Hi, I've got a rental firm that wants a four-axis palletizing robot arm. They hire arms out to packers of bags and boxes for the busy season, so each one moves from hall to hall, stands in dust and is run by people who met it last week. It should lift 200 kg including the gripper, reach 3,150 mm from the middle of its base, and place 450 loads an hour. Loads are up to 1.2 x 0.8 m, always stay level and only need turning flat. Placing within ±1 mm is fine. Pallets can stand anywhere round it, so it has to turn ±180°.

The site forklifts set the mass: 2 tonnes at most. The feet must fit their 1.2 x 0.9 m steel transport plate and take M20 bolts. The gripper side is ISO 9409-1-160-6-M10, and they want air and gripper signals at the wrist. Power is 400 V three-phase, and the cabinet is a separate job. Nothing loose on the outside, please, because pallets tear it off. And somebody will run it into the end of its travel at full speed with a full load. That should cost them cheap parts, not a new arm, whichever axis it is.

We'd make about 150 a year. It's a middle-priced product: cost counts, but breakdowns on hire cost them more. We're a machine builder with our own foundry. Patterns are fine, but no tooling that needs thousands of pieces to pay off. Two fitters and one overhead crane have to put it together.

---

**What the load does to the arm**

The load weighs 200 × 9.81 = 1,962 N. At full reach it tilts the base with 6.2 kN m, before the arm's own weight and braking. The controller will hold the total to 20 kN m. The feet are 510 mm apart at their narrowest, so that is 39 kN over four M20 anchors, 10 kN each, or about 13 kN when it tilts toward one corner.

About the wrist pivot, the load hangs 260 mm forward (510 N m) and the wrist adds about 160. Braking at 5 m/s² with the load's centre 0.57 m below adds 570. I design the levelling gear for 1.25 kN m.

A placing error of 1 mm at 3,150 mm is 1.1 arcminutes. That points to cycloidal reducers rather than planetary ones.

**Level without a wrist motor**

A motor could hold the tool level. A drive like that of axis 4 adds 34 kg at the wrist, one more amplifier and more moving cables, for a tilt that nobody asked for. Instead, two parallelograms carry the turntable's level to the wrist through a levelling rod, a bell crank on the elbow and an upper link. The tool then stays level with the power off.

**The forearm's drive stays at the shoulder**

A motor and reducer on the elbow weigh 104 kg and load axis 2 with 1.27 kN m more. That axis has only 0.4 kN m to spare. So the forearm is driven from the shoulder by a 625 mm crank and a rear link. The controller keeps crank and lower arm between 25° and 155° apart. At that limit the drive's peak puts 10,800 / (0.625 × sin 25°) = 41 kN into the link, which sizes its pins.

**Springs carry the arm**

I estimate 9.4 kN m of weight on axis 2 with the lower arm level, twice what one reducer bears. A counterweight 0.5 m behind the shoulder would need about 1,040 kg and take the robot past 2.6 t. Two nested coil springs in a barrel do it instead, at about 50 N/mm together and 8.5 kN with the arm upright.

The worst point is 60° forward. The weight asks 8.1 kN m, the springs give 16.4 kN × 0.257 m = 4.2, and 3.9 is left for a drive rated at 4.33.

Fully forward the balancer pulls 26 kN on a stub beside the elbow. The stub steps from 76 to 48 to 40 mm, so each step sees 70 to 80 MPa. A shaft through both tines of the fork takes the moment.

**Four drives**

- Axis 1: 28 N m × 146 × 0.8 exceeds the reducer's 3,130 N m, so that is the rating. The peak is 7,840. A quarter turn in 1.5 s needs an estimated 6.3 kN m, still to be tested.
- Axes 2 and 3: 35 × 154.8 × 0.8 = 4,330 N m each. Axis 3 needs an estimated 3.9 kN m to hold the load.
- Axis 4: 11.5 × 73.5 × 0.8 = 675 N m. The largest load has 35 kg m², and a quarter turn in 1.5 s takes about 100 N m, or twice that while axis 1 turns the same way.

Motors, reducers and the ground gears are bought. Each reducer's own bearings carry its joint, and the crank has a ball bearing in the lower arm besides.

**Iron castings, and one in aluminium**

At 150 a year a pattern pays and a die does not. Welded boxes would need jigs and many hours of labour. Base, turntable, arms, crank and links are sand-cast ductile iron, hollow where lines run through, with walls of 15 to 20 mm in the lower arm and about 10 in the forearm. Most machined pads stand 2 mm or more proud of the cast skin. The elbow's two bores are cut in line in the same set-up as the reducer's seat.

In the lower arm's foot the near plate takes the side load when axis 1 brakes. The cable slot and the front window therefore run into it with 95 mm radii.

Axis 3 has 0.4 kN m spare, which is 30 kg at the wrist. An iron wrist housing would add more, so it is A356 aluminium.

**Pivots for dusty halls**

Elbow, wrist and bell crank run on paired taper roller bearings. The six link eyes share one sealed roller bearing, one seal, one lock nut and one cap, so a hire depot stocks one set.

**A full turn and a stop that gives way**

A fixed post and dog would stop each other about 8° short on either side. The post therefore stands on a lever that swings 24° each way, and the stop comes at 181°.

The dog slides in a slot of the turntable between two square crush tubes. Two soft 10 mm pins hold it against the drive: 7,840 / 0.309 = 25 kN, where each bears at least 22. A crash shears them and folds a tube by up to 115 mm at 77 kN, which is 8.9 kJ. I estimate 7.2 kJ at full speed and reach.

Polyurethane buffers end the travel of axes 2 and 3.

**Lines through the middle**

Eleven lines rise through the hollow centre of axis 1. They are gripped low under the base's deck and again on the turntable, with 559 mm free between. Half a turn is 180 / 0.559 = 322° a metre. Ordinary torsion cable, at 180° a metre, would need a full metre, so every line is bought for 360°. Air, gripper signals and the lines of motor 4 go on inside both arms. Clamps on each side of a joint leave it its own loop. On the lower arm the ends of two earth wires rise about 30 mm off the flank, where a pallet would catch them, so a cover of bent steel sheet is screwed over them.

**Building and servicing**

The turntable is built with its reducer and stop, lowered onto the base and bolted from below. Lower arm and crank go between the cheeks together, and both reducers are pushed in from outside. Forearm, rear link, wrist, bell crank and levelling rod follow. The balancer is closed in a press and slid on with the arm upright. The reducers have grease plugs, and elbow and wrist have nipples. A 10 mm pin gauge through reamed holes sets each axis's zero.

**Against the brief**

- 200 kg: not shown yet. Axes 2 and 3 hold it with about a tenth in hand, and the weights are estimates; the parts must be weighed and both sums redone before release.
- Reach: met, 3,162 mm with crank and lower arm at their 155° limit.
- 450 loads an hour: the moves take 7.0 s, which leaves 1 s for the gripper. To be tested.
- ±1 mm: to be tested.
- ±180°: met by the joint and its stop; the supplier must still confirm the lines for 360° a metre.
- Level loads, turned flat: met by the linkage, whose opposite sides are equal, and axis 4 with ±360°.
- Mass: met by estimate for the robot alone, about 1,800 kg; the first robot must be weighed. That leaves 200 kg for the transport plate if the forklift lifts both, so the firm must tell us its weight.
- Feet: met, 1,003 × 763 mm, with eight holes for M20.
- Tool face, 400 V, air and signals at the wrist: met, with six M10 on 160 mm, 400 V motors, a 10 mm air coupler and a 12-pole socket.
- Nothing loose outside: partly met. Short cable runs at shoulder, elbow and wrist, and the leads under motors 2 and 3, lie in the open. Guards on the links must enclose the three runs, and covers the leads; their clearance through the full swing has to be worked out.
- Dust: every pivot of the arm is sealed; to be tested.
- Full-speed crash: axis 1 is met by calculation only if the drive is cut at the blow. Pushing on at its peak, it adds up to 7.84 × 0.37 = 2.9 kJ, too much for the tube. The cut-off time has to be worked out, and the tube needs a press test. A tube folded to its end lets the axis reach 202°, which twists the lines by 361° a metre once, so they must be inspected then. The two buffers on the lower arm each take 2.3 kJ where axis 3 brings 1.7, which is enough only if its drive is cut at the blow too. Axis 4 has no stop: past its range it winds up the gripper's own lines. It needs one that gives way beyond ±360°. Axis 2, and the forearm's dip with the arm far forward, miss it: their pads only take slow run-ins, and the controller and brakes must do the rest. Both need crush tubes behind the pads, as axis 1 has; the energy at full speed has to be worked out, and they may cost some degrees of travel, but forward no more than 21 of the lower arm's 100, since full reach needs 79. When the forearm rises to its end, the crank meets the turntable's buffer, which needs 40 mm. Seated 10 mm lower, it would have only 33 before the upper link touches a wrist trunnion. Where it sits it has about 42, at the cost of about a degree of rise; a press test must show that they are enough.
- Two fitters and one crane: to be tested.
- Price: not costed.
- Few breakdowns: not shown; the lives of reducers and bearings at 450 loads an hour have to be calculated.

Other trade-offs: the base must be raised to renew the harness. Nobody may reach under 1.8 t on a hook, so it needs a stand that the feet bolt to, worked out against tipping. The springs see about 740 MPa fully forward, or 860 with the coils' curvature, so they are pressed solid once before assembly, and full strokes on every cycle would shorten their life. Their fatigue sum must be done before release, and the springs redesigned if it fails. The reducers' hole patterns need the supplier's drawings before castings are drilled.

The model that follows doesn't have the crush tubes for axis 2 and the forearm's dip, axis 4's stop, the guards, the covers for the motors' leads or the stand yet. The crush tubes, that stop, the guards and the covers hold up its release; the stand must be ready before the first robot is built.

design.py (build123d, millimetres) builds the pieces and their assembly, and ends with product, the parts list, where each made piece names the folder of its shop programs. Its other words: bodies: what moves as one, the first standing still; joins: how the copies of a body hold; joints: a tree, each at 0 in the pose drawn; stops: copies that meet at the end of a range; loops: pins that close a linkage; couples: gears, screws, belts and cables; followers: pushed along until they touch; springs: their two ends; cables: drawn only; order: each copy with the way it comes from, and how far; show: about six seconds of the product at work; stands: false if it is held, hung or bolted down; mounted: what a wall, door or bench holds; pushed: stays until it is moved on; bends: pressed aside as the other moves; carries: the load of its use; yearly: how many are made in a year; spec: the ratings, loads, sizes and flows of such a product; drives: what moves each axis; tools: tool points with their payload; unit: two parts of one bought reducer or screw. Part 1 of 4:

FILE: design.py
"""Four-axis palletizing robot: 200 kg payload, 3150 mm reach, three parallelograms and a spring balancer."""
from functools import cache
from math import acos, atan2, cos, degrees, pi, radians, sin, sqrt, tan
from typing import NamedTuple

from build123d import *


class Seat(NamedTuple):
    """A stepped bore under a face: (diameter, depth from the face) for each step. fits: the steps that take a ring, seal or spigot."""
    at: Location
    steps: list
    fits: tuple = (0,)


class Holes(NamedTuple):
    """A pattern of holes under a face. sink: a counterbore's (diameter, depth); pitch: of a fine thread."""
    at: Location
    points: list
    d: float
    depth: float
    tapped: bool = False
    sink: tuple = None
    pitch: float = 0


class Turned(NamedTuple):
    """A turned piece: (diameter, length) of each step outside and inside, upward from z."""
    z: float
    outside: list
    inside: list = ()
    chamfer: float = 0.8


class Motor(NamedTuple):
    """Catalogue sizes of a servo motor; its flange lies on z = 0 and its shaft points to -z."""
    frame: float
    length: float
    flange: float
    pilot: float
    circle: float
    screw: int
    shaft: tuple  # diameter, length, thread in its end
    key: tuple  # width, height, length
    bearing: tuple  # bore, outside, width
    brake: float
    encoder: tuple  # side, height
    box: tuple  # plug box: how far it stands out, width, from z, to z
    plug: tuple  # the power plug under the box: diameter, length
    flank: int  # the side of the box that the encoder's plug is on


class Reducer(NamedTuple):
    """Catalogue sizes of a cycloidal reducer; its output face lies on z = 0."""
    case: Turned
    output: float
    spigot: tuple
    hollow: list
    discs: tuple  # z of the first, thickness
    case_holes: Holes
    output_holes: Holes
    o_ring: tuple  # bore, cord, z of the face that it lies in
    dowel: Vector  # in the output face
    outlet: Vector  # where old grease leaves the output face


def polar(radius, angle):
    return Vector(radius * cos(radians(angle)), radius * sin(radians(angle)))


def circle(diameter, count, first=0):
    return [polar(diameter / 2, first + 360 * k / count) for k in range(count)]


def oblong(width, height, radius, x=0, y=0):
    return [(x + i * (width / 2 - radius), y + j * (height / 2 - radius), radius) for i, j in ((-1, -1), (1, -1), (1, 1), (-1, 1))]


def up(z, point=(0, 0)):
    """A face at height z that looks up."""
    return Pos(Vector(point)) * Pos(0, 0, z)


def down(z, point=(0, 0)):
    return up(z, point) * Rot(180, 0, 0)


def tooling(z, depth, *points):
    """Holes by which a casting is screwed to the machine's plate and hung up for painting."""
    return Holes(up(z), [Vector(point) for point in points], 8, depth)


def one_hole(at, d, depth, tapped=False, **more):
    return Holes(at, [Vector(0, 0)], d, depth, tapped, **more)


def dowel_slot(at, point, d, depth, pilot=Vector(0, 0)):
    """A slot for a dowel of diameter d. It points at the pilot that centres the piece, so that their distance may scatter."""
    way = point - pilot
    return one_hole(at * Pos(point) * Rot(0, 0, degrees(atan2(way.Y, way.X))), d + SLOT_PLAY, depth)


def grease_way(at, depth, d=6):
    """A thread M10 x 1 for a nipple or plug, and the drilling behind it."""
    return [one_hole(at, 10, 9, True, pitch=1), one_hole(at, d, depth)]


def earth_points(at, *points, sunk=2):
    """Threads for earth lugs, one for each wire, in spot faces that stay bare of paint."""
    return Holes(at, [Vector(point) for point in points], 6, sunk + 14, True, sink=(18, sunk))


def radial(radius, angle, z=0):
    """A face on a cylinder about z, which looks outward."""
    return up(z) * Rot(0, 0, angle) * Rot(0, 90, 0) * up(radius)


def roof(x, y, slope=0):
    """A face of an arm that looks toward its +y; the face's own y is the arm's z."""
    return Pos(x, y) * Rot(0, 0, slope) * Rot(-90, 0, 180)


def through_walls(half, *points):
    """Tooling holes through both flanks of a hollow arm."""
    return [tooling(half, 70, *points), tooling(half, 70, *((x, -y) for x, y in points))._replace(at=down(-half))]


def side(point, angle=0):
    """The plane of the linkage: its x runs forward, its y up, and its z is the product's y."""
    return Plane((0, 0, 0), x_dir=(-1, 0, 0), z_dir=(0, 1, 0)).location * Pos(Vector(point)) * Rot(0, 0, angle)


# ---- Linkage: (forward, up) from axis 1 at the floor
SHOULDER = Vector(330, 730)
LOWER_ARM, FOREARM, CRANK = 1250, 1370, 625
LEAN, DIP, TAIL_RISE = 28, 3, 3  # lower arm behind upright, forearm below level, tail above the forearm's line
MAST, HORN, ANCHOR = polar(500, 146), polar(505, 33), Vector(0, 270)
WRIST_OFFSET, FLANGE_DROP = 260, 170
TAIL = polar(CRANK, 180 - TAIL_RISE)
ELBOW = SHOULDER + polar(LOWER_ARM, 90 + LEAN)
WRIST = ELBOW + polar(FOREARM, -DIP)
CRANK_PIN = SHOULDER + polar(CRANK, 180 - TAIL_RISE - DIP)
BALANCER = SHOULDER + ANCHOR - ELBOW
DRAFT, BOSS_DRAFT, LEAD_IN, PAD = tan(radians(1.2)), tan(radians(1.4)), 0.8, 2  # PAD: how far a machined face stands above the cast one
SLIP, PRESS, HARD_PRESS = 0.03, 0.05, 0.1  # off the shaft for a located fit; onto it for a press fit, and for one that nothing else holds
SLOT_PLAY, SLOT_RUN, EDGE_BREAK = 0.02, 1, 0.5  # a dowel's slot is so much wider than the dowel and runs on so far each way; cut edges are broken by so much
MOUTH_BREAK = 0.3  # of drilled holes
SHIM = 0.46  # its thickness is chosen at assembly to preload a pair of taper roller bearings
ZERO_PIN = 10  # each axis is mastered at its zero by a pin gauge that joins reamed holes in its two links
TIGHT = 0.02  # where a bearing's ring is pressed: onto the shaft (m6), off the housing (N7)

# ---- Motors and reducers. The reducers' hole patterns, and the outside of the wrist's, are not their makers' own
TURN_MOTOR = Motor(180, 338, 20, 114.3, 200, 12, (35, 79, 10), (10, 8, 56), (40, 80, 18), 70, (100, 55), (42, 44, 208, 338), (40, 36), -1)
SHOULDER_MOTOR = TURN_MOTOR._replace(length=360, box=(55, 44, 230, 360), flank=1)
WRIST_MOTOR = Motor(130, 183, 13, 110, 145, 8, (22, 55, 6), (6, 6, 36), (25, 52, 15), 45, (72, 50), (28, 40, 88, 138), (26, 24), 1)
MOTOR_PAD = [(79 * i, 79 * j, 14) for i, j in ((-1, -1), (1, -1), (1, 1), (-1, 1))]
SHAFT_STEP, ENCODER_PLUG = 6, (19, 30)  # a motor shaft's shoulder, below the flange; the angled plug on the plug box's flank
DOWEL, DOWEL_DEPTH = (10, 24), 13  # pressed into a reducer's output, it clocks the link by a slot
OUTLET, OUTLET_RING, OUTLET_SEAT = 8, (11, 2.5), (16, 1.95)  # the grease way out of a reducer's output face, its O-ring and the ring's seat
OUTPUT_BOLTS = [polar(102, group + step) for group in (0, 120, 240) for step in (-27, -9, 9, 27)]
OUTPUT_RINGS = [(170, 3.5), (228, 3.5)]  # O-rings inside and outside of the output bolts
SHOULDER_OUTLET_ANGLE, WRIST_OUTLET_ANGLE = 162, 75
TURN_REDUCER = Reducer(Turned(6, [(370, 33), (440, 52), (370 - 2 * SLIP, 10)], [(332, 95)]), 330, (140, 6), [(114, 46), (132, 59)], (35, 15),
                       Holes(down(39), circle(410, 16, 11.25), 13.5, 52, sink=(20, 13)), Holes(down(0), circle(250, 12, 15), 16, 28, True), (379, 3.5, 91), polar(125, 0), polar(135, 90))
SHOULDER_REDUCER = Reducer(Turned(15, [(328 - 2 * SLIP, 81), (370, 38), (310 - 2 * SLIP, 6)], [(286, 125)]), 284, (100, 8), [(0, 33), (58, 113)], (48, 20),
                           Holes(up(134), circle(348, 24), 13, 38), Holes(up(138), OUTPUT_BOLTS, 17.5, 138, sink=(26, 17)), (317, 3.5, 134), polar(102, 60), polar(102, SHOULDER_OUTLET_ANGLE))
WRIST_REDUCER = Reducer(Turned(2, [(232, 58), (188 - 2 * SLIP, 6)], [(178, 64)]), 176, (80, 4), [(53, 29), (67, 39)], (25, 9),
                        Holes(down(2), circle(211, 6), 11, 58, sink=(17, 11)), Holes(down(0), circle(126, 6, 15), 12, 20, True), (191, 2.5, 60), polar(63, 15), polar(63, WRIST_OUTLET_ANGLE))

# ---- Gears: module, teeth of wheel and pinion
MODULE, BACKLASH = 2, 0.06  # off each gear. The teeth run at 8 and 13.5 m/s, so they come from the reducers' maker, with flanks, bore and faces ground after hardening
TURN_TEETH, WRIST_TEETH = (123, 30), (88, 44)
TURN_MOTOR_ANGLE, WRIST_MOTOR_ANGLE = -30, -90
TURN_WHEEL = Turned(0, [(MODULE * (TURN_TEETH[0] + 2), 24)], [(150, 24)])
WRIST_WHEEL = Turned(0, [(MODULE * (WRIST_TEETH[0] + 2), 16)], [(75, 16)])
TURN_WHEEL_HOLES = Holes(up(24), circle(174, 8), 9, 24, sink=(15, 9))
WRIST_WHEEL_HOLES = Holes(up(16), circle(94, 6), 5.5, 16, sink=(10, 8))
TURN_PINION = Turned(0, [(MODULE * (TURN_TEETH[1] + 2), 28), (54, 46)], [(TURN_MOTOR.shaft[0], 74)], 0.5)
WRIST_PINION = Turned(0, [(MODULE * (WRIST_TEETH[1] + 2), 18), (40, 32)], [(WRIST_MOTOR.shaft[0], 50)], 0.5)
TURN_HUB = Turned(-142, [(130, 127), (196, 15), (150 - SLIP, 33), (130 + TIGHT, 18)], [(114, 193)])  # z = 0 under the wheel
WRIST_HUB = Turned(-61, [(65, 51), (110, 10), (75 - SLIP, 21), (65 + TIGHT, 10)], [(53, 92)], 0.5)
INPUT_GEAR = Turned(-139, [(55, 139)], [(18, 50), (11, 15), (TURN_MOTOR.shaft[0], 74)])

# ---- Bearings, seals and lock nuts: bore, outside, width
EYE_BEARING, EYE_SEAL, EYE_NUT = (40, 68, 38), (48, 62, 7), (40, 58, 9)
BELL_BEARING, BELL_SEAL, BELL_NUT = (60, 95, 52), (70, 85, 7), (60, 80, 11)
EYE_PITCH, BELL_PITCH = 1.5, 2
FRICTION_RING = (47, 0.5)  # it lies so wide and deep in the top of an eye's nut and springs against the thread, so that a socket alone sets and locks the nut
SEAL_BACK = 1.5  # the seals of the eyes and the bell crank go in ahead of their bearings, down to a shoulder so thick
RING_STEP, CUP_STEP = 0.5, 5.5  # how far an outer ring stands back from its inner ring: in the eyes and forks, and in the bell crank
ELBOW_BEARING, ELBOW_SEAL, ELBOW_INNER_SEAL = (80, 125, 29), (90, 125, 10), (80, 115, 10)
WRIST_BEARING, WRIST_SEAL = (60, 95, 23), (70, 95, 10)
FORK_BEARING, CRANK_BEARING = (35, 62, 36), (80, 125, 22)
TURN_HUB_BEARING, TURN_SEAL = (130, 165, 18), (110, 130, 8)
WRIST_HUB_BEARING, FLANGE_SEAL = (65, 85, 10), (50, 65, 8)

# ---- The link eye, the same at six pivots: seal, double-row bearing without a cage, lock nut and cap
EYE_WIDTH, EYE_GAP, EYE_LIP, LUG = 52, 5, 9, 50  # gap to the lug that holds the pin; lip that holds the seal; the lug's thickness
CAP_CIRCLE, PIN_CIRCLE, CAP_SPIGOT, UNDER_HEAD = circle(86, 6), circle(76, 8, 22.5), 5, 4
JOURNAL = [(EYE_BEARING[0] - SLIP, 34), (37.6, 4), (EYE_NUT[0] - SLIP, EYE_NUT[2] + 2 * EYE_PITCH)]  # bearing seat, relief, M40 x 1.5
LINK_PIN = Turned(-9.5, [(92, 9.5), (EYE_SEAL[0] - SLIP, LUG + EYE_GAP + EYE_LIP), *JOURNAL])
LINK_PIN_HOLES = Holes(down(-9.5), PIN_CIRCLE, 5.5, 9.5, sink=(9.5, 9.5 - UNDER_HEAD))
ANCHOR_THREAD = Holes(down(-48), [Vector(0, 0)], 12, 29, True)
ANCHOR_PIN = Turned(-48, [(50 + PRESS, 48), (62, EYE_GAP - 1), (EYE_SEAL[0], EYE_LIP + 1), *JOURNAL])
EYE_CAP = Turned(-CAP_SPIGOT - RING_STEP, [(EYE_BEARING[1] - 0.1, CAP_SPIGOT + RING_STEP), (100, 10)], [(62, 13 + RING_STEP), (0, 2)], 0.5)
EYE_CAP_HOLES = Holes(up(10), CAP_CIRCLE, 5.5, 10, sink=(9.5, 10 - UNDER_HEAD))


def eye_seat(at):
    return Seat(at, [(EYE_BEARING[1], EYE_WIDTH - EYE_LIP - RING_STEP), (EYE_SEAL[1], EYE_WIDTH - SEAL_BACK), (56, EYE_WIDTH)], (0, 1)), Holes(at, CAP_CIRCLE, 5, 14, True)


def pin_seat(at, thickness=LUG):
    return Seat(at, [(EYE_SEAL[0], thickness)]), Holes(at, PIN_CIRCLE, 5, 14, True)


# ---- Planes of the links, as y
ARM_HALF, HORN_Y, DRIVE_LINK_Y, BALANCER_Y = 145, 107, 95, -312
LINK_STEP = LUG / 2 + EYE_GAP + EYE_WIDTH / 2
UPPER_LINK_Y, BELL_Y, ROD_Y = (HORN_Y + k * LINK_STEP for k in (1, 2, 3))

# ---- Base: corners are (x, y, radius), one half of each outline
FOOT_TOP, SKIRT_TOP, DECK, COLLAR_TOP, TOWER_TOP, DECK_UNDER = 30, 260, 275, 312, 318, 222
DECK_BOSS, BASE_WALL, SKIRT_LEAN = 160, 24, 0.14
FOOT_PLAN = [(-360, 0, 260), (-436, -215, 200), (-385, -405, 130), (-20, -325, 500), (300, -400, 150), (455, -190, 200), (576, -143, 14)]
SKIRT_PLAN = [(-356, -162, 50), (-130, -312, 170), (205, -312, 150), (285, -120, 80)]
FEET = [(x, way * y) for x, y in ((-295, 300), (305, 255)) for way in (-1, 1)]
FOOT_PAD, TOWER_FRONT, TOWER_BACK, TOWER_LEAN, TOWER_HALF = 75, 360, 574, 14.5, (140, 124)
FOOT_REACH, FOOT_SLOPE, FOOT_DISH = 540, 0.06, 62  # the foot rises from its tips to the skirt, and is dished round each pair of anchors
COLLAR_GAP = oblong(70, 60, 6, 0, 208)  # a key reaches each turntable bolt as axis 1 brings it here
SKIRT_PANEL = [(-85, 20, 4), (230, 20, 4), (230, 95, 30), (60, 158, 400), (-178, 182, 42)]  # (x, z, radius)
TOWER_PANEL = [(200, 20, 4), (566, 20, 4), (410, 160, 500), (200, 242, 4)]
ANCHOR_HOLES = Holes(up(FOOT_TOP), [Vector(x, y) + polar(way * 36, 45 if x * y < 0 else -45) for x, y in FEET for way in (-1, 1)], 22, FOOT_TOP, sink=(44, 3))  # for M20 anchors
DOWEL_HOLES = Holes(up(FOOT_TOP), [Vector(foot) for foot in FEET], 8, FOOT_TOP)
BASE_SEAT = Seat(up(DECK), [(TURN_REDUCER.spigot[0], 7), (124, 14), (104, DECK - DECK_UNDER)], (0, 1))
BASE_BOLTS = Holes(down(DECK_UNDER), TURN_REDUCER.output_holes.points, 17.5, DECK - DECK_UNDER, sink=(28, 5))
BASE_DOWEL = dowel_slot(up(DECK), TURN_REDUCER.dowel, DOWEL[0], DOWEL_DEPTH)
DRAIN_AT = radial(281, 90, 236)  # the grease outlet of axis 1, under its reducer
BASE_OUTLET = Holes(up(DECK), [TURN_REDUCER.outlet], OUTLET, DECK - DRAIN_AT.position.Z, sink=OUTLET_SEAT)
BASE_DRAIN = [one_hole(DRAIN_AT, 18, 22, True, pitch=1.5), one_hole(DRAIN_AT, 15, 156)]
TURN_ZERO_AT = Vector(262, -10)
BASE_ZERO = Holes(up(SKIRT_TOP - 3), [TURN_ZERO_AT], ZERO_PIN, 12)
LID, LID_OPENING, PLATE, PLATE_OPENING, SHEET = (108, 214), (76, 166), (190, 236), (146, 192), 6.35
PANEL_LEAN = 1.3
LID_AT = Pos(405, 146, 115) * Rot(PANEL_LEAN - 90, 0, 0) * Rot(0, 0, 90)
PLATE_AT = Pos(TOWER_BACK, 0, PAD) * Rot(0, 90 - TOWER_LEAN, 0) * Pos(-170, 0, 0) * Rot(0, 0, 90)
LID_SCREWS = Holes(LID_AT, [Vector(x, y) for x in (-40, 40) for y in (-96, 96)], 5, 10, True)
PLATE_SCREWS = Holes(PLATE_AT, [Vector(x, y) for x in (-85, 85) for y in (-106, 0, 106)], 5, 12, True)
GASKET, GASKET_SET = 3, 2.4  # as cut, and squeezed
POWER_SOCKET, SIGNAL_SOCKET = (Vector(-8, 0), 130), (Vector(46, 0), 103)  # middle, screw spacing: housings 24B and 16B
SOCKET_SCREWS = [middle + Vector(x, way * span / 2) for middle, span in (POWER_SOCKET, SIGNAL_SOCKET) for x in (-16, 16) for way in (-1, 1)]
AIR_INLET, EARTH_STUDS = Vector(-52, -30), [Vector(-56, y) for y in (14, 44, 74)]
BOARD, BOARD_DROP = (68, 140, 1.6), 10
BOARD_HOLES = [Vector(x, y) for x in (-28, 28) for y in (-64, 64)]
CLAMP_PLATE, CLAMP_BORE, CLAMP_RISE, GROMMET_LIP = oblong(165, 106, 40, -29.5), 92, 20, 5
CLAMP_PASSAGE = (110, 150, 110)  # the clamp plate's way in, under the stop pin's boss
CLAMP_SCREWS = Holes(up(SHEET), [Vector(-84, -37), Vector(-84, 37)], 9, SHEET)
CLAMP_POSTS, POST_STUD = (120, 115), 10  # behind the connector plate, and on the turntable
DECK_POST, DECK_STUD = 150, 20  # a third clamp hangs on these studs, low under the deck: the harness twists along axis 1 from there to the turntable's clamp
BASE_POSTS = Holes(down(DECK_UNDER), CLAMP_SCREWS.points, 8, PAD + POST_STUD + 3, True, sink=(18, PAD))
BASE_EARTH, LUG_THICKNESS, TOOTHED_WASHER = earth_points(down(SKIRT_TOP - 3 - BASE_WALL), (305, 0)), 1.5, 0.7
LID_THREADS = Holes(up(SHEET), BOARD_HOLES, 3, SHEET, True)
PLATE_THREADS = [Holes(up(SHEET), points, d, SHEET, True) for points, d in ((SOCKET_SCREWS, 4), (EARTH_STUDS, 6), ([Vector(-at.Y, at.X + CLAMP_RISE) for at in CLAMP_SCREWS.points], 8))]
CELL_X = 13
CELL_PEGS = [Vector(way * CELL_X + x, y) for way in (-1, 1) for x, y in ((-6, 2.75), (6, 49.25))]  # AA holders, Keystone 2460
BOARD_PLUGS = [Vector(x, -50) for x in (-19.5, -6.5, 6.5, 19.5)]
# The lines to the wrist as (diameter, up, y) from the middle of their bundle: air, gripper cable, power and encoder of motor 4, earth
WRIST_LINES = [(10, 7, -9), (8, 7, 9), (10, -7, -9), (7, -7, 9), (5, 0, 0)]
# A clamp grips them on each side of every joint: a saddle squeezes a slit rubber insert onto the face that it is screwed to
SADDLE, SADDLE_GAP, SADDLE_LINE, SQUEEZE, SLIT, INSERT_LIP = (30, 56, 76), (36, 70), 50, 1, 0.3, 3
SADDLE_THREADS = Holes(down(0), [Vector(0, way * (SADDLE[1] + SADDLE_GAP[0]) / 4) for way in (-1, 1)], 5, 15, True)
SADDLE_LINES = [(d, -rise, -y) for d, rise, y in WRIST_LINES]  # (diameter, y, up) in a saddle, which stands on a link's flank
TABLE_CLAMP_SCREWS = Holes(down(0, (-93, 0)) * Rot(0, 0, 180), SADDLE_THREADS.points, 5.5, SHEET)
# The lines in axis 1 as (diameter, x, y): power and encoder of motors 1 to 3, four lines to the wrist, and the turntable's earth
HARNESS = [(16, 28, -16), (7, 33, 8), (16, 2, -31), (7, -16, -32), (16, 2, 31), (7, -16, 32), *((d, rise - 24, -y) for d, y, rise in SADDLE_LINES[:4]), (5, 6, -8)]
# Each comes in level over the floor and bends up into the clamp under the deck, where it lies still: the bend's radius, and its angle in plan
HARNESS_BENDS = [(50, 0), (35, 0), (50, -15), (50, -30), (50, 5), (45, 20), (40, 10), (50, 5), (50, 5), (50, -15), (40, 5)]
SLACK_LAY = 100  # midway between its clamps the bundle lies turned by so many degrees: this wave is the length that the outer lines need to wrap round axis 1
DECK_GROMMET = Turned(-GROMMET_LIP, [(116, GROMMET_LIP), (BASE_SEAT.steps[-1][0] + 1, 30)], [(94, 30 + GROMMET_LIP)], 2)
TURN_SLEEVE = Turned(0, [(124 + HARD_PRESS, 7.5), (113.8, 8), (109.2, 4), (113.8, 6), (TURN_SEAL[0], 248.5)], [(100.2, 274)], 1)  # its collar is caught under the reducer
TURN_SLEEVE_RING = (109, 3)
SLEEVE_LINER = (92, 100, 288)  # the harness slides on it

# ---- Swinging stop of axis 1: the dog takes the lever along until it lies against a milled wall of its pocket, 1 degree past either end of the range
STOP_AT, STOP_REACH, STOP_SWING = up(270, (420, 0)) * Rot(0, 0, 180), 117, 24
LEVER_WIDTH, LEVER_HEIGHT, STOP_POST = 80, 44, (44, 91)
LEVER_BORE = Seat(up(LEVER_HEIGHT), [(58, LEVER_HEIGHT)])
STOP_SEAT, STOP_BOSS = Seat(STOP_AT, [(54, 50)]), 50
STOP_PIN = Turned(-48, [(STOP_SEAT.steps[0][0] + PRESS, 48), (LEVER_BORE.steps[0][0] - 0.15, LEVER_HEIGHT + 0.5), (66, 13.5)])
STOP_FAN = [(0, 0, LEVER_WIDTH / 2), *((*tuple(polar(STOP_REACH, way * STOP_SWING))[:2], LEVER_WIDTH / 2) for way in (-1, 1))]
STOP_ROOM, STOP_DEPTH, FAN_STOCK = 59, TOWER_TOP + 1 - STOP_AT.position.Z, 3.5
INDEX_AT, BASE_INDEX, TABLE_INDEX = Rot(0, 0, -105), oblong(66, 76, 4, 246), oblong(46, 60, 4, 240)  # two cast pads face each other at the zero of axis 1

# ---- Turntable: cheek outlines are (forward, up, radius) from the shoulder
TABLE_UNDER, TABLE_FLOOR, GEAR_ROOF, DRUM_TOP, SEAL_TOP, MOTOR_SEAT = 366, (375, 424), 493, 515, 528, 540
NEAR_CHEEK, FAR_CHEEK, NEAR_RING, FAR_RING = (-195, -278), (162, 241), 210, 193
ANCHOR_LUG, MAST_WEB = (-212, NEAR_CHEEK[1] + 7), (176, FAR_CHEEK[1] - 5)
TABLE_PLAN = [(-362, -273, 50), (128, -273, 160), (308, -163, 30), (308, 135, 30), (150, 235, 160), (-362, 235, 30)]
CHEEK_FOOT = [(-200, 44, 40), (-322, -158, 120), (-328, -353, 10), (42, -353, 70), (150, -150, 40)]
CHEEK_POCKETS = [([(-52, -150, 8), (-112, -302, 10), (36, -302, 36), (122, -150, 8)], 14),
                 ([(-190, -10, 8), (-296, -165, 220), (-308, -302, 10), (-140, -302, 10), (-84, -150, 8)], 28)]
INNER_POCKET = [(-40, -150, 8), (-70, -232, 10), (56, -232, 24), (108, -150, 8)]
CHEEK_WINDOW = [(-184, -178, 28), (-230, -298, 10), (-164, -298, 10), (-118, -196, 28)]
STOP_LUG = [(-196, 40, 6), (-254, 94, 8), (-275, 73, 10), (-275, -90, 8), (-196, -30, 8)]
STOP_POCKET = [(-222, 46, 5), (-252, 76, 5), (-262, 64, 5), (-262, -36, 5)]
STOP_HOLLOW = [(-210, 32, 7), (-260, 76, 7), (-260, -62, 7), (-210, -22, 7)]
FAR_LOBE = [(120, 90, 8), (150, -40, 8), (186, -40, 8), (224, 66, 120), (222, 132, 8)]
FAR_HORN = [(90, 150, 8), (150, 70, 8), (226, 100, 8), (204, 146, 80), (172, 184, 12)]
APRON = [(92, -212, 8), (8, -350, 8), (40, -350, 40), (118, -212, 10)]
NOSE_RIB = [(96, -214, 6), (40, -326, 6), (62, -326, 6), (176, -236, 6), (176, -226, 4)]
NOSE_PAD = [(96, -212, 4), (94, -230, 4), (175, -243, 4), (179, -225, 4)]
REAR_WALL = [(-30, 380, 4), (320, 380, 4), (320, 454, 4), (138, 515, 300), (-30, 610, 4)]  # (x, z, radius)
REAR_WALL_PLAN = [(-20, -232, 10), (42, -232, 50), (118, -277, 70), (299, -166, 10), (275, -128, 10), (160, -196, 60), (-20, -196, 10)]
LIFTING_LUG, LIFTING_EYE = [(0, 400, 6), (198, 400, 6), (198, 460, 10), (0, 512, 6)], [(46, 474, 10), (46, 406, 10), (180, 406, 9), (180, 432, 9)]
LIFTING_PLACES = [Pos(130, -268, 0) * Rot(0, 0, 31.5) * Rot(90, 0, 0) * Pos(0, 0, -46), Pos(136, 240, 0) * Rot(0, 0, -32.5) * Rot(90, 0, 0)]
TURN_PINION_AT = polar(MODULE * sum(TURN_TEETH) / 2, TURN_MOTOR_ANGLE)
TABLE_RING, GEAR_ROOM, ANCHOR_BOSS, MAST_BOSS = 223, 135, 38, 40
MAST_TOP = 1070  # a flat on the mast, on which the casting rests upside down
TABLE_SEAT = Seat(down(TABLE_UNDER), [(370, 11)])
TABLE_BOLTS = Holes(down(TABLE_UNDER), TURN_REDUCER.case_holes.points, 12, 25, True)
TABLE_BEARING_SEAT = Seat(down(GEAR_ROOF), [(TURN_HUB_BEARING[1], 20.5), (154, 22), (122, SEAL_TOP - GEAR_ROOF)])
TURN_SEAL_SEAT = Seat(up(MOTOR_SEAT), [(TURN_SEAL[1] + 8, 13), (TURN_SEAL[1], TURN_SEAL[2] + 14)], (1,))  # its first step clears the motor's pad and the cast skin
TURN_MOTOR_SEAT = Seat(up(MOTOR_SEAT, TURN_PINION_AT) * Rot(0, 0, TURN_MOTOR_ANGLE + 180), [(TURN_MOTOR.pilot, 6), (74, 100)])
TURN_MOTOR_BOLTS = Holes(TURN_MOTOR_SEAT.at, circle(TURN_MOTOR.circle, 4, 45), 12, 18, True)
TABLE_GREASE = Holes(up(DRUM_TOP), [polar(118, 60), polar(118, 200)], 10, DRUM_TOP - GEAR_ROOF, True, pitch=1)
TABLE_POSTS = Holes(up(SEAL_TOP), CLAMP_SCREWS.points, 8, POST_STUD + 3, True)
TABLE_EARTH = earth_points(up(DRUM_TOP), *(polar(124, angle) for angle in (256, 232)))
ARM_ZERO_AT, CRANK_ZERO_AT = Vector(-48, 220), 280  # from the shoulder: (forward, up), and along the crank
TABLE_ZEROS = [one_hole(down(TABLE_FLOOR[0], TURN_ZERO_AT), ZERO_PIN, TABLE_FLOOR[1] - TABLE_FLOOR[0]),
               one_hole(side(SHOULDER) * down(ANCHOR_LUG[1], ARM_ZERO_AT), ZERO_PIN, ANCHOR_LUG[0] - ANCHOR_LUG[1]),
               one_hole(side(SHOULDER) * up(MAST_WEB[1], polar(CRANK_ZERO_AT, 180 - TAIL_RISE - DIP)), ZERO_PIN, MAST_WEB[1] - MAST_WEB[0])]
REDUCER_FACE = FAR_CHEEK[1]
NEAR_SEAT = Seat(side(SHOULDER) * down(NEAR_CHEEK[1]), [(384, 3), (372, -NEAR_CHEEK[1] - REDUCER_FACE), (328, NEAR_CHEEK[0] - NEAR_CHEEK[1])], (2,))  # the first step clears the cover's rim
FAR_SEAT = Seat(side(SHOULDER) * up(REDUCER_FACE), [(328, FAR_CHEEK[1] - FAR_CHEEK[0])])
NEAR_BOLTS, FAR_BOLTS = (Holes(side(SHOULDER) * face, SHOULDER_REDUCER.case_holes.points, 12, 31, True) for face in (down(-REDUCER_FACE), up(REDUCER_FACE)))
ANCHOR_SEAT = Seat(side(SHOULDER) * down(BALANCER_Y + EYE_WIDTH / 2 + EYE_GAP, ANCHOR), [(50, 50)])
MAST_SEAT = Seat(side(SHOULDER) * up(ROD_Y - EYE_WIDTH / 2 - EYE_GAP, MAST), [(50, 50)])
ANCHOR_BACK, MAST_BACK = ANCHOR_LUG[0], 181  # the inner faces, from which a screw draws each pin home
PIN_DRAWS = [Holes(seat.at, [Vector(0, 0)], 13.5, abs(seat.at.position.Y - back)) for seat, back in ((MAST_SEAT, MAST_BACK), (ANCHOR_SEAT, ANCHOR_BACK))]
CHEEK_TOOLING = [tooling(0, 84, *((x, way * y) for x, y in ((-235, -130), (-20, -262), third)))._replace(at=seat.at) for seat, way, third in ((NEAR_SEAT, -1, (-252, -256)), (FAR_SEAT, 1, (-340, 210)))]
TABLE_DRAINS = Holes(up(TABLE_FLOOR[1]), [Vector(-250, -165), Vector(-250, 150), Vector(265, 50)], 8, 50)
# The dog's tongue stands in a cross slot of the floor, between two crush tubes. Two soft pins hold it against the drive's peak torque. A crash shears them,
# and the dog folds a tube by up to 115 mm at 77 kN: 8.9 kJ, where 200 kg at full reach and speed bring 7.2. Tube and pins are then renewed.
DOG, DOG_HEEL, DOG_AT = (130, 40, 29), (58, 48), Pos(-232, 0, TABLE_UNDER) * Rot(0, 180, 0)
DOG_PLAY, TONGUE_X = 1.5, 77  # to each tube, and under the plate that keeps the sliding dog upright
DOG_TONGUE, DOG_PLATE = (50, DOG[1], TABLE_FLOOR[1] - TABLE_UNDER + DOG_PLAY), (84, 82.55, 25.4)
DOG_THREAD, DOG_PLATE_HOLE = one_hole(down(-DOG_TONGUE[2], (TONGUE_X, 0)), 20, 34, True), one_hole(up(DOG_PLATE[2]), 22, DOG_PLATE[2])
DOG_DOWEL, DOG_DOWEL_SPAN = (10, 40), 76  # one at each end of the tongue, so that the lever strikes between them
DOG_DOWEL_SEATS = Holes(DOG_AT, [Vector(TONGUE_X + way * DOG_DOWEL_SPAN / 2, 0) for way in (-1, 1)], DOG_DOWEL[0], TABLE_FLOOR[1] - TABLE_UNDER)
DOG_DOWEL_HOLE = one_hole(up(DOG_HEEL[1], DOG_DOWEL_SEATS.points[0]), DOG_DOWEL[0], DOG_HEEL[1])
DOG_DOWEL_SLOT = dowel_slot(up(DOG[2]), DOG_DOWEL_SEATS.points[1], DOG_DOWEL[0], DOG[2], DOG_DOWEL_SEATS.points[0])
CRUSH_SIDE, CRUSH_WALL, CRUSH_CORNER, CRUSH_LENGTH, CRUSH_SUNK = 38.1, 3, 6, 180, 40  # square tube of 1 1/2 inch, 11 gauge
CRUSH_FROM, CRUSH_SCREW = DOG[1] / 2 + DOG_PLAY, Vector(CRUSH_LENGTH - 10, 0)
CRUSH_PLACES = [DOG_AT * Pos(TONGUE_X, 0, -CRUSH_SUNK) * Rot(0, 0, way * 90) * Pos(CRUSH_FROM, 0) for way in (-1, 1)]
CRUSH_HOLES = [Holes(up(z), [CRUSH_SCREW], d, CRUSH_WALL) for z, d in ((CRUSH_SIDE, 9), (CRUSH_WALL, 5.5))]
CRUSH_TRIGGER = one_hole(Pos(15, 0) * radial(CRUSH_SIDE / 2, 90, CRUSH_SIDE / 2), 16, CRUSH_SIDE)  # starts the first fold, at the dog's end
CRUSH_THREADS = Holes(DOG_AT * up(-CRUSH_SUNK), [Vector(TONGUE_X, way * (CRUSH_FROM + CRUSH_SCREW.X)) for way in (-1, 1)], 5, 11, True)
DOG_PAD, DOG_SLOT = oblong(170, 272, 8, 40), oblong(DOG_TONGUE[0] + 4, 360, 4, TONGUE_X)
CRUSH_NESTS = oblong(CRUSH_SIDE + 8, 2 * (CRUSH_FROM + CRUSH_LENGTH), 3, TONGUE_X)
# Three round buffers end the rise of axis 3 and its travel against axis 2, each a degree past the controller's limit. At full speed with 200 kg it brings 1.7 kJ. In 40 mm those on
# the lower arm take 2.3 kJ; that on the turntable takes 1.5, and the rising load 0.3
ROUND_BUFFER, ARM_BUFFER, BUFFER_STUD, BUFFER_PAD = (100, 100), (125, 100), (12, 16), 66
TABLE_BUFFER = one_hole(up(462, (187, 86)) * Rot(0, 17.5, 0), BUFFER_STUD[0], BUFFER_STUD[1] + 3, True)
TABLE_BUFFER_RIBS = [oblong(length, 22, 6, 0, y) for length, y in ((60, -38), (98, 0), (60, 38))]
# With the lower arm far forward, a buffer on the crank ends the forearm's dip: it meets a ledge on the far lobe, which bears the drive's peak torque
DIP_STOP, LEDGE_SLOPE, LEDGE_MIDDLE, LEDGE_TOP = 120.5, 8, 219, 98
LEDGE = [(LEDGE_MIDDLE + x, LEDGE_TOP + y, 4) for x, y in ((-22, -54), (6, -54), (20, 0), (-22, 0))]
COVER, COVER_FLANGE, COVER_DOME, COVER_HEIGHT, COVER_FLOOR = 380, 15, 157, 41, 13
COVER_RECESS = Seat(down(0), [(310, 8)])
COVER_PILOT = Seat(up(COVER_HEIGHT), [(TURN_MOTOR.pilot, COVER_HEIGHT - COVER_FLOOR)])
COVER_HOLES = Holes(up(COVER_FLANGE), SHOULDER_REDUCER.case_holes.points, 13, COVER_FLANGE)
COVER_MOTOR_BOLTS = Holes(up(COVER_HEIGHT), TURN_MOTOR_BOLTS.points, 12, TURN_MOTOR_BOLTS.depth, True)  # blind, since grease lies under them
COVER_GREASE = Holes(up(COVER_HEIGHT - PAD), [polar(136, angle) for angle in (30, 90, 270)], 10, COVER_HEIGHT - PAD - COVER_FLOOR, True, pitch=1)

# ---- Lower arm: x from the shoulder to the elbow, y to the rear; outlines are circles and the radii of the arcs between them
ARM_OUTLINE = [(0, 0, 144), 3600, (LOWER_ARM, 0, 107), -1530]
ARM_WALL, ARM_CROTCH, ARM_FORK, ARM_SLOT, ARM_WINDOW = 20, 1066, 106, (-95, 12), (168, 112)
FOOT_PLATE = [(0, 0, 150), (85, -140, 50), (224, 84, 50)]  # the thick part of the near flank, from wall to wall
FOOT_SWEEP = 95  # the radius in which the slot's end and the window's end run into that plate
CROTCH_HOLE = (112, -46)  # diameter and y of the cables' way out
CRANK_RELIEF, RELIEF_Y = [(-20, -190, 50), (278, 112, 64), (200, 330, 60), (-200, 250, 60), (-200, -180, 50)], 44
ARM_PILOT = Seat(down(-ARM_HALF), [(SHOULDER_REDUCER.spigot[0], ARM_HALF + ARM_SLOT[0])])
ARM_BOLTS = Holes(ARM_PILOT.at, OUTPUT_BOLTS, 16, 33, True)
ARM_DOWEL = dowel_slot(ARM_PILOT.at, SHOULDER_REDUCER.dowel, DOWEL[0], DOWEL_DEPTH)
OUTLET_DEPTH = 23  # new grease goes in at the cover and drives the old through the reducer and out by a plug in the link's rim
ARM_OUTLET = Holes(ARM_PILOT.at, [SHOULDER_REDUCER.outlet], OUTLET, OUTLET_DEPTH, sink=OUTLET_SEAT)
ARM_DRAIN = grease_way(ARM_PILOT.at * radial(141.5, SHOULDER_OUTLET_ANGLE, -OUTLET_DEPTH), 45, 9)
ARM_FLANK = ARM_HALF - 7
ARM_ZERO = one_hole(down(-ARM_FLANK, ARM_ZERO_AT.rotate(Axis.Z, -90 - LEAN)), ZERO_PIN, ARM_WALL)
ARM_EARTH = earth_points(up(ARM_FLANK, (620, -90)), (-20, 0), (20, 0))
ARM_WIRE_HOLES = Holes(ARM_EARTH.at, [Vector(-90, 0), Vector(90, 0)], 16, ARM_WALL)  # they pass an earth wire's lug
ARM_CLAMP_SCREWS = Holes(up(RELIEF_Y, (175, -20)) * Rot(0, 0, -8), SADDLE_THREADS.points, 5.5, RELIEF_Y - ARM_SLOT[1], sink=(10, 26))
EARTH_GROMMET = Turned(-14, [(ARM_WIRE_HOLES.d + 0.5, 14), (22, GROMMET_LIP)], [(WRIST_LINES[-1][0], 14 + GROMMET_LIP)], 1)
SCOOP_HOLE = one_hole(roof(947, -150, 190.5), 8, ARM_WALL + 2)
TINE_HOLES = [one_hole(face, 6, 16, True) for face in (down(PAD - ARM_HALF, (1322, -47)), up(ARM_HALF - PAD, (1322, -47)))]
TINE_MARK = (LOWER_ARM + 5, -101, 10)  # a cast pointer on each tine's rim
PEDESTAL = [(-92, -150, 24), (92, -150, 24), (BUFFER_PAD + 6, 0, 8), (-BUFFER_PAD - 6, 0, 8)]
PEDESTAL_ROOM = oblong(116, 110, 12, 0, -83)
PEDESTALS = [(Pos(477, 51) * Rot(0, 0, 23.5), 84), (Pos(868, 91) * Rot(0, 0, -7.5), 50)]  # of the buffers for the crank and the forearm's tail, with the z of each
ARM_BUFFERS = [TABLE_BUFFER._replace(at=place * Pos(0, -DRAFT * z, z) * Rot(degrees(atan2(DRAFT, 1)) - 90, 0, 0)) for place, z in PEDESTALS]
ARM_BEARING_SEAT = Seat(up(RELIEF_Y), [(CRANK_BEARING[1], CRANK_BEARING[2] + 1), (114, RELIEF_Y - ARM_SLOT[1])])  # the ring floats, since the reducers locate arm and crank
TINE_SEATS = [Seat(face, [(ELBOW_SEAL[0], ARM_HALF - ARM_FORK)]) for face in (down(-ARM_HALF, (LOWER_ARM, 0)), up(ARM_HALF, (LOWER_ARM, 0)))]
TINE_BOLTS = [Holes(seat.at, circle(113, 8, 22.5), 10, 26, True) for seat in TINE_SEATS]
ARM_BOSS, TINE_BOSS = 129, 80
ARM_TOOLING = through_walls(ARM_HALF, (178, -116), (1150, -20))
BACK_BUFFER, FRONT_BUFFER = (42, 58, 56), (32, 110, 22)  # they meet the turntable within a degree past the ends of axis 2
BUFFER_SUNK, BUFFER_SHOULDER = 12, 30  # the back buffer is let into the flank, and bears on a milled shoulder
BUFFER_POCKET = oblong(BACK_BUFFER[0] + 20, BACK_BUFFER[1] + 32, 9.5, 0, -16)
BACK_BUFFER_BOLTS = Holes(down(PAD + BUFFER_SUNK - ARM_HALF, (224, 84)), [Vector(0, -16), Vector(0, 8)], 12, 24, True)
FRONT_BUFFER_BOLTS = Holes(Pos(182, -168, 0) * Rot(0, 0, -5) * Rot(90, 0, 0), [Vector(0, -38), Vector(0, 38)], 5, 14, True)
# The elbow shaft runs through both tines and bears the balancer's moment. The far trunnion is drawn onto its end, and so clamps both cones
TRUNNION_FLANGE, SHAFT_FLANGE, SHAFT_PILOT, SHAFT_END = (136, 18), 10, (50, 6), 5  # the shaft ends so far inside the far tine's face
CONE_DEPTH = 53  # from a tine's face
ELBOW_SHAFT = Turned(SHAFT_END - 2 * ARM_HALF, [(ELBOW_BEARING[0] - SLIP, 2 * ARM_HALF - SHAFT_END - CONE_DEPTH), (ELBOW_SEAL[0] - SLIP, CONE_DEPTH), (TRUNNION_FLANGE[0], SHAFT_FLANGE)],
                     [(0, 2 * ARM_HALF - SHAFT_END + SHAFT_FLANGE - SHAFT_PILOT[1]), SHAFT_PILOT])
ELBOW_SHAFT_HOLES, ELBOW_SHAFT_THREAD = Holes(up(SHAFT_FLANGE), TINE_BOLTS[0].points, 11, SHAFT_FLANGE), one_hole(down(ELBOW_SHAFT.z), 20, 40, True)

NEAR_TRUNNION = Turned(1 - SHAFT_PILOT[1], [(SHAFT_PILOT[0] - SLIP, SHAFT_PILOT[1] - 1), TRUNNION_FLANGE, (90, 20), (76, 88), (EYE_SEAL[0], EYE_GAP + EYE_LIP), *JOURNAL])
FAR_STUB = [TRUNNION_FLANGE, (84, 21), (BELL_SEAL[0], EYE_GAP + EYE_LIP), (BELL_BEARING[0] - SLIP, BELL_BEARING[2] - 5), (57, 5), (BELL_NUT[0] - SLIP, 12.5)]
FAR_TIP = sum(length for _, length in FAR_STUB)
FAR_TRUNNION = Turned(SHIM - CONE_DEPTH, [(ELBOW_SEAL[0] - SLIP, CONE_DEPTH - SHIM), *FAR_STUB], [(ELBOW_BEARING[0], CONE_DEPTH - SHIM - SHAFT_END), (0, SHAFT_END + FAR_TIP)])
ELBOW_DRAW = one_hole(up(FAR_TIP), 22, FAR_TIP + SHAFT_END, sink=(33, FAR_TIP - 40))
TRUNNION_HOLES = Holes(up(18), TINE_BOLTS[0].points, 11, 18, sink=(17, 10.5))

# ---- Crank and rear link
FORK_HALF, FORK_GAP, FORK_END, FORK_BOSS = 55, 32, 58, 42
CRANK_OUTLINE = [(0, 0, 118), (230, -350, -300), (560, 0, 50), (230, 350, -300)]
CRANK_FACE, CRANK_DISC, CRANK_BOSS = 56, 142, 124
CRANK_SEAT = Seat(up(ARM_HALF), [(SHOULDER_REDUCER.spigot[0], ARM_HALF - CRANK_FACE)])
CRANK_BOLTS = Holes(CRANK_SEAT.at, OUTPUT_BOLTS, 16, 33, True)
CRANK_POCKET, CRANK_WEB, CRANK_HUB = [(200, 0, 34), (450, 0, 28)], (DRIVE_LINK_Y - 10, DRIVE_LINK_Y + 14), 74
CRANK_TOOLING = tooling(CRANK_WEB[1], CRANK_WEB[1] - CRANK_WEB[0], *(end[:2] for end in CRANK_POCKET))
CRANK_DOWEL = dowel_slot(CRANK_SEAT.at, SHOULDER_REDUCER.dowel, DOWEL[0], DOWEL_DEPTH)
CRANK_OUTLET, CRANK_DRAIN = ARM_OUTLET._replace(at=CRANK_SEAT.at), grease_way(CRANK_SEAT.at * radial(CRANK_BOSS - 0.5, SHOULDER_OUTLET_ANGLE, -OUTLET_DEPTH), 27, 9)
CRANK_ZERO = one_hole(up(CRANK_WEB[1], (CRANK_ZERO_AT, 0)), ZERO_PIN, CRANK_WEB[1] - CRANK_WEB[0])
CRANK_BUFFER, CRANK_SHOULDER = (40, 150, 25), 8  # it lies outside the lower arm's flank, on a rib across the pocket, and bears on a milled shoulder so high
CRANK_BUFFER_AT = up(ARM_HALF + PAD) * Rot(0, 0, LEDGE_SLOPE + DIP_STOP + TAIL_RISE - 180) * Pos(LEDGE_MIDDLE, LEDGE_TOP + CRANK_BUFFER[1] / 2)
CRANK_BUFFER_BOLTS, CRANK_BUFFER_POCKET = Holes(CRANK_BUFFER_AT, [Vector(0, 24), Vector(0, 58)], 10, 20, True), oblong(CRANK_BUFFER[0] + 54, CRANK_BUFFER[1], 9.5, 16)
CRANK_RIB, CRANK_RIB_TOP = [(250, -42, 6), (362, -42, 6), (362, 42, 6), (320, 42, 6), (320, 20, 6)], ARM_HALF + PAD + CRANK_SHOULDER
CRANK_SHAFT = Turned(-60, [(SHOULDER_REDUCER.spigot[0] + HARD_PRESS, 60), (112, 6), (92, 6), (CRANK_BEARING[0] + TIGHT, CRANK_BEARING[2])], [(50, 94)])
FORK_BORE, FORK_SHOULDER = 42, FORK_HALF + PAD - FORK_BEARING[2] / 2
FORK_PIN = Turned(-98, [(FORK_BEARING[0] - SLIP, 98 - FORK_SHOULDER), (FORK_BORE - SLIP, FORK_SHOULDER), (72, 9.5)])
FORK_PIN_HOLES = Holes(up(9.5), circle(55, 3), 5.5, 9.5, sink=(9.5, 9.5 - UNDER_HEAD))
FORK_DRAW = Holes(up(9.5), [Vector(0, 0)], 13.5, 9.5 - FORK_PIN.z, sink=(20, 12.5))  # its screw clamps the bearing between pin and cap
FORK_CAP = Turned(-2 * FORK_HALF - PAD - 1, [(FORK_BORE - SLIP, 38)], [(0, 14), (FORK_BEARING[0], 24)], 0.5)
FORK_CAP_THREAD = Holes(down(FORK_CAP.z), FORK_DRAW.points, 12, FORK_CAP.inside[0][1], True)
CRANK_PIN_SEAT, TAIL_PIN_SEAT = (Seat(up(DRIVE_LINK_Y + FORK_HALF + PAD, pin), [(FORK_BORE, 2 * FORK_HALF + PAD)]) for pin in ((CRANK, 0), TAIL))
CRANK_PIN_BOLTS, TAIL_PIN_BOLTS = (Holes(seat.at, FORK_PIN_HOLES.points, 5, 14, True) for seat in (CRANK_PIN_SEAT, TAIL_PIN_SEAT))
REAR_LINK_OUTLINE, REAR_LINK_HALF = [(0, 0, 50), -1180, (LOWER_ARM, 0, 50), 1420], 29
CLIP_LEVEL = FORK_BEARING[2] / 2 - RING_STEP
REAR_LINK_SEATS = [Seat(up(REAR_LINK_HALF, (x, 0)), [(FORK_BEARING[1] - TIGHT, REAR_LINK_HALF + CLIP_LEVEL), (56, 2 * REAR_LINK_HALF)]) for x in (0, LOWER_ARM)]
REAR_LINK_EYE, REAR_LINK_WEB = 45, 36
REAR_LINK_TOOLING = tooling(REAR_LINK_WEB / 2, REAR_LINK_WEB, (48, 26), (LOWER_ARM - 48, 26))
CLIP_GROOVE = (65, 2.15)  # DIN 472, for a bore of 62

# ---- Forearm: x from the elbow to the wrist. Rows: x, bottom, lower crease, upper crease, top, near flank, far flank, half widths of bottom and top
FOREARM_ROWS = [(-590, 6, 18, 104, 116, 43, 147, 44, 44), (-550, 8, 22, 128, 141, 34, 138, 42, 40), (-440, 39, 86, 174, 194, -15, 118, 36, 34),  # the tail's far flank clears the upper link's cap
                (-320, 60, 124, 208, 240, -70, 110, 44, 38), (-226, 55, 119, 231, 268, -100, 100, 52, 38), (-172, 30, 90, 244, 283, -100, 100, 66, 38),
                (-110, -12, 22, 256, 296, -100, 100, 82, 38), (-40, -55, -30, 266, 307, -100, 100, 86, 38), (30, -60, -35, 273, 313, -100, 100, 86, 38),
                (90, -38, -14, 276, 314, -100, 100, 86, 38), (145, 4, 30, 276, 314, -100, 100, 84, 38), (215, 59, 89, 275, 312, -100, 100, 75, 38),
                (300, 91, 131, 269, 308, -100, 100, 62, 38), (430, 102, 153, 249, 296, -100, 100, 54, 36), (500, 100, 152, 234, 286, -98, 98, 50, 35),
                (610, 92, 141, 207, 268, -90, 90, 45, 33), (810, 61, 101, 143, 227, -72, 72, 36, 30), (960, 34, 66, 100, 190, -61, 61, 35, 30),
                (1110, 4, 31, 72, 153, -58, 58, 35, 30), (1260, -24, -2, 62, 114, -58, 58, 40, 30), (1370, -46, -30, 52, 76, -58, 58, 42, 32)]
FOREARM_HALF, NOSE_HALF, FOREARM_WALL, ELBOW_HUB, NOSE_EYE = 102, 60, 10, 110, 78
FLANK_RECESS = [(-200, 162, 6), 520, (90, 108, 12), -620, (486, 192, 6), 1090]
NOSE_RECESS = [(1030, 66, 5), (1268, 28, 21)]
INNER_SEAL_DEPTH = 57  # a second seal closes each elbow bearing's grease room; old grease leaves under the outer seals' lips
ELBOW_SEATS = [Seat(face, [(ELBOW_BEARING[1] - TIGHT, ELBOW_BEARING[2] + ELBOW_SEAL[2]), (ELBOW_INNER_SEAL[1], INNER_SEAL_DEPTH), (104, FOREARM_HALF)], (0, 1)) for face in (down(-FOREARM_HALF), up(FOREARM_HALF))]
ELBOW_GREASE = [grease_way(radial(ELBOW_HUB - 1, -120, z), 53) for z in (-59, 59)]
BEARING_CAP = Turned(-4, [(87.9, 4), (WRIST_BEARING[1] - 0.2, 2)], [(0, 1.5), (85, 4.5)], 0.3)  # caught behind each wrist bearing's cup
NOSE_SEATS = [Seat(face, [(WRIST_BEARING[1] - TIGHT, WRIST_BEARING[2] + WRIST_SEAL[2] + BEARING_CAP.outside[1][1]), (88, NOSE_HALF)], (0, 1)) for face in (down(-NOSE_HALF, (FOREARM, 0)), up(NOSE_HALF, (FOREARM, 0)))]
CABLE_SLOT = 36  # half the width of the gap between the elbow's hubs
DIMPLE = (10, 8)  # radius and depth of the hollows for the tooling screws' heads
FOREARM_TOOLING = through_walls(FOREARM_HALF - DIMPLE[1], (0, -88), (0, 88)) + through_walls(NOSE_HALF - DIMPLE[1], (FOREARM + 45, 45))
HATCH, HATCH_OPENING, HATCH_SHEET = (170, 96), (120, 64), 3.04  # each carries a cable clamp, which is closed round the lines outside the arm
HATCH_PLACES = [up(z, at) * Rot(0, 0, slope) for z, at, slope in ((FOREARM_HALF, (110, 178), 0), (98, (670, 163), -11), (NOSE_HALF + PAD, (1110, 72), -12))]
HATCH_SCREWS = [Holes(place, [Vector(x, y) for x in (-73, 73) for y in (-36, 36)], 5, 14, True) for place in HATCH_PLACES]
HATCH_CLAMP_SCREWS = Holes(up(HATCH_SHEET, (-30, 0)), SADDLE_THREADS.points, 5.5, HATCH_SHEET)
# A cover of the same sheet shields the earth wires' ends on the lower arm: its length, half widths of its room and its feet, height of its room
EARTH_COVER, EARTH_COVER_BEND = (230, 17, 38, 38), 3
EARTH_COVER_SCREWS = Holes(ARM_EARTH.at, [Vector(x, y) for x in (-100, 100) for y in (-30.5, 30.5)], 5, ARM_WALL, True)
LIFTING_THREAD = Holes(Pos(0, 316, 0) * Rot(-90, 0, 0), [Vector(0, 0)], 16, 40, True)
CROWN_BOSSES = [(29, way * 40) for way in (-1, 1)]
ROOF_PADS = [one_hole(roof(*at), 6, 20, True) for at in ((610, 271, -12), (1255, 118, -14))]  # for the clips of a user's own lines
FOREARM_EARTH = earth_points(HATCH_PLACES[0], (68, -12), (68, 12), sunk=9)

# ---- Bell crank and levelling links
BELL_OUTLINE, BELL_HUB = [(0, 0, 122), -720, (HORN.X, HORN.Y, 64), -600, (MAST.X, MAST.Y, 62), -720], 30
BELL_SPIGOT, BELL_ABUTMENT = 4.5, 91  # cap and shoulder hold the two cups between them
BELL_SEAT = Seat(up(BELL_HUB), [(BELL_BEARING[1] - TIGHT, BELL_SPIGOT + BELL_BEARING[2] - 2 * CUP_STEP), (BELL_ABUTMENT, 2 * BELL_HUB - EYE_LIP), (BELL_SEAL[1], 2 * BELL_HUB - SEAL_BACK), (78, 2 * BELL_HUB)], (0, 2))
BELL_BOLTS = Holes(BELL_SEAT.at, circle(114, 6), 5, 14, True)
BELL_CAP = Turned(-BELL_SPIGOT, [(BELL_BEARING[1] - 0.1, BELL_SPIGOT), (130, 18)], [(BELL_ABUTMENT, BELL_SPIGOT + 15), (0, 3)], 0.3)
BELL_CAP_HOLES = Holes(up(18), BELL_BOLTS.points, 5.5, 18, sink=(9.5, 18 - UNDER_HEAD))
BELL_FRONT, BELL_REAR = pin_seat(up(LUG / 2, HORN)), pin_seat(down(-LUG / 2, MAST))
EYE_RADIUS, LINK_HALF, LINK_RIM, LINK_WEB = 58, 22, 14, 24
BELL_EYES, BELL_WEB = [((0, 0), 76, BELL_HUB), (HORN, 56, LUG / 2), (MAST, 55, LUG / 2)], 20
BELL_BOSS = (135, 30)
UPPER_LINK_OUTLINE = [(0, 0, 47), (FOREARM / 2, -4031, -4000), (FOREARM, 0, 47), (FOREARM / 2, 4039, -4000)]
ROD_OUTLINE = [(0, 0, 44), (450, -886, -900), (LOWER_ARM, -8, 36), (450, -836, 900)]  # bowed to pass the far cover
UPPER_LINK_EYES = [eye_seat(down(-EYE_WIDTH / 2)), eye_seat(up(EYE_WIDTH / 2, (FOREARM, 0)))]
UPPER_LINK_TOOLING, ROD_TOOLING = (tooling(LINK_WEB / 2, LINK_WEB, (68, 0), (length - 68, 0)) for length in (FOREARM, LOWER_ARM))
BELL_TOOLING = tooling(BELL_WEB / 2, BELL_WEB, (0, -88), 0.86 * HORN, 0.86 * MAST)
ROD_EYES = [eye_seat(up(EYE_WIDTH / 2, (x, 0))) for x in (0, LOWER_ARM)]

# ---- Wrist: origin on its pivot, axes as the product's
AXIS_4 = Vector(-WRIST_OFFSET, 0)
WRIST_UNDER, WRIST_DECK, WRIST_BOSS, WRIST_SEAT_Z, EAR, EAR_Y = -82, -18, -8, 2, 81, (66, HORN_Y + LUG / 2)
WRIST_RING, HORN_BOSS, HORN_RECESSES = 120, 52, ([(HORN.X, HORN.Y, 64)], [(322, 260, 9), (172, 116, 9)])
WRIST_MOTOR_PAD = [(59 * i, 61 * j, 8) for i, j in ((-1, -1), (1, -1), (1, 1), (-1, 1))]
PROW, PROW_RAKE, WRIST_WALL = 403, 0.27, 20
WRIST_FRAME = [(0, 0, 78), (392, -64, 14), (HORN.X, HORN.Y, 75), (12, 340, -252)]
WRIST_WINDOW = [(176, 84, 10), (432, 84, 10), (462, 196, 10), (380, 196, 60), (327, 246, 10)]
WRIST_POCKET = [(60, -12, 8), (392, -12, 8), (412, 68, 8), (60, 68, 8)]
RAIL_BOSSES, EAR_RIM, HORN_WEB, EAR_FOOT = [(300 + 34 * k, 70) for k in range(3)], 104, 98, oblong(82, 12, 3, 62, -75)  # the pockets end on rims round the ears
WRIST_RIB = [(20, -77, 8), (205, -77, 8), (205, -12, 8), (50, 72, 8)]
RIB_POCKET = [(64, -66, 6), (186, -66, 6), (186, -18, 6), (64, 48, 6)]
RIM_CUT, RIM_ANGLE = [(-495, 300, 4), (-252, -10, 190), (200, -10, 4), (200, 300, 4)], -37
PROW_WINDOW = [(-52, 4, 9), (72, 4, 9), (72, 150, 7)]  # (y, z, radius)
WRIST_PINION_AT = AXIS_4 + polar(MODULE * sum(WRIST_TEETH) / 2, WRIST_MOTOR_ANGLE)
WRIST_GEAR_SEAT = Seat(down(WRIST_UNDER, AXIS_4), [(188, 49), (WRIST_HUB_BEARING[1], 60.5), (79, 62), (58, WRIST_BOSS - WRIST_UNDER)], (0, 1))
FLANGE_SEAL_SEAT = Seat(up(WRIST_BOSS, AXIS_4), [(FLANGE_SEAL[1] + 8, 1.5), (FLANGE_SEAL[1], FLANGE_SEAL[2] + 2)], (1,))
WRIST_BOLTS = Holes(WRIST_GEAR_SEAT.at, WRIST_REDUCER.case_holes.points, 10, 21, True)
WRIST_MOTOR_SEAT = Seat(up(WRIST_SEAT_Z, WRIST_PINION_AT) * Rot(0, 0, WRIST_MOTOR_ANGLE + 180), [(WRIST_MOTOR.pilot, 6), (98, 70)])
WRIST_MOTOR_BOLTS = Holes(WRIST_MOTOR_SEAT.at, circle(WRIST_MOTOR.circle, 4, 45), 8, 14, True)
WRIST_GREASE = Holes(up(WRIST_DECK, AXIS_4), [polar(74, 165)], 10, 15, True, pitch=1)
PINION_GREASE = Holes(up(-32, WRIST_PINION_AT) * Rot(90, 0, 0) * up(67), [Vector(0, 0)], 10, 19, True, pitch=1)
WRIST_CLAMP, WRIST_CLAMP_LINE, COUPLERS = (24, 78, 34), 16, [(16, 40), (15, 44)]  # the cable clamp, which also holds the air coupler and the socket for the gripper
WRIST_CLAMP_BOLTS = Holes(up(WRIST_BOSS, (-178, 0)), [Vector(0, -31), Vector(0, 31)], 6, 13, True)
WRIST_DRAINS = tooling(WRIST_DECK, 62, (-382, -58), (-382, 58), (-146, 70))
WRIST_EARTH = earth_points(up(WRIST_DECK), (-170, 58))
FRAME_TOOLING = tooling(0, 40, (114, 54), (370, 52), (272, 212))._replace(at=side((0, 0)) * up(EAR_Y[1]))
EAR_SEATS = [Seat(side((0, 0)) * face, [(WRIST_SEAL[0], EAR_Y[1] - EAR_Y[0])]) for face in (down(-EAR_Y[1]), up(EAR_Y[1]))]
EAR_BOLTS = [Holes(seat.at, circle(143, 4), 6, 14, True) for seat in EAR_SEATS]
HORN_PIN = pin_seat(side((0, 0)) * down(HORN_Y - LUG / 2, HORN), LUG - PAD)
EAR_GREASE_Y = 100  # from a nipple in each ear, grease goes round the trunnion's groove and through it to the bearing's closed side
EAR_GREASE = [grease_way(side((0, 0)) * radial(EAR + 0.5, 180, way * EAR_GREASE_Y), 48) for way in (-1, 1)]
WRIST_TRUNNION = Turned(-105 - SHIM, [(WRIST_BEARING[0] - SLIP, WRIST_BEARING[2]), (WRIST_SEAL[0] - SLIP, 47), (66, 6), (WRIST_SEAL[0] - SLIP, 29 + SHIM), (160, 12)])  # the wrist shaft is two trunnions
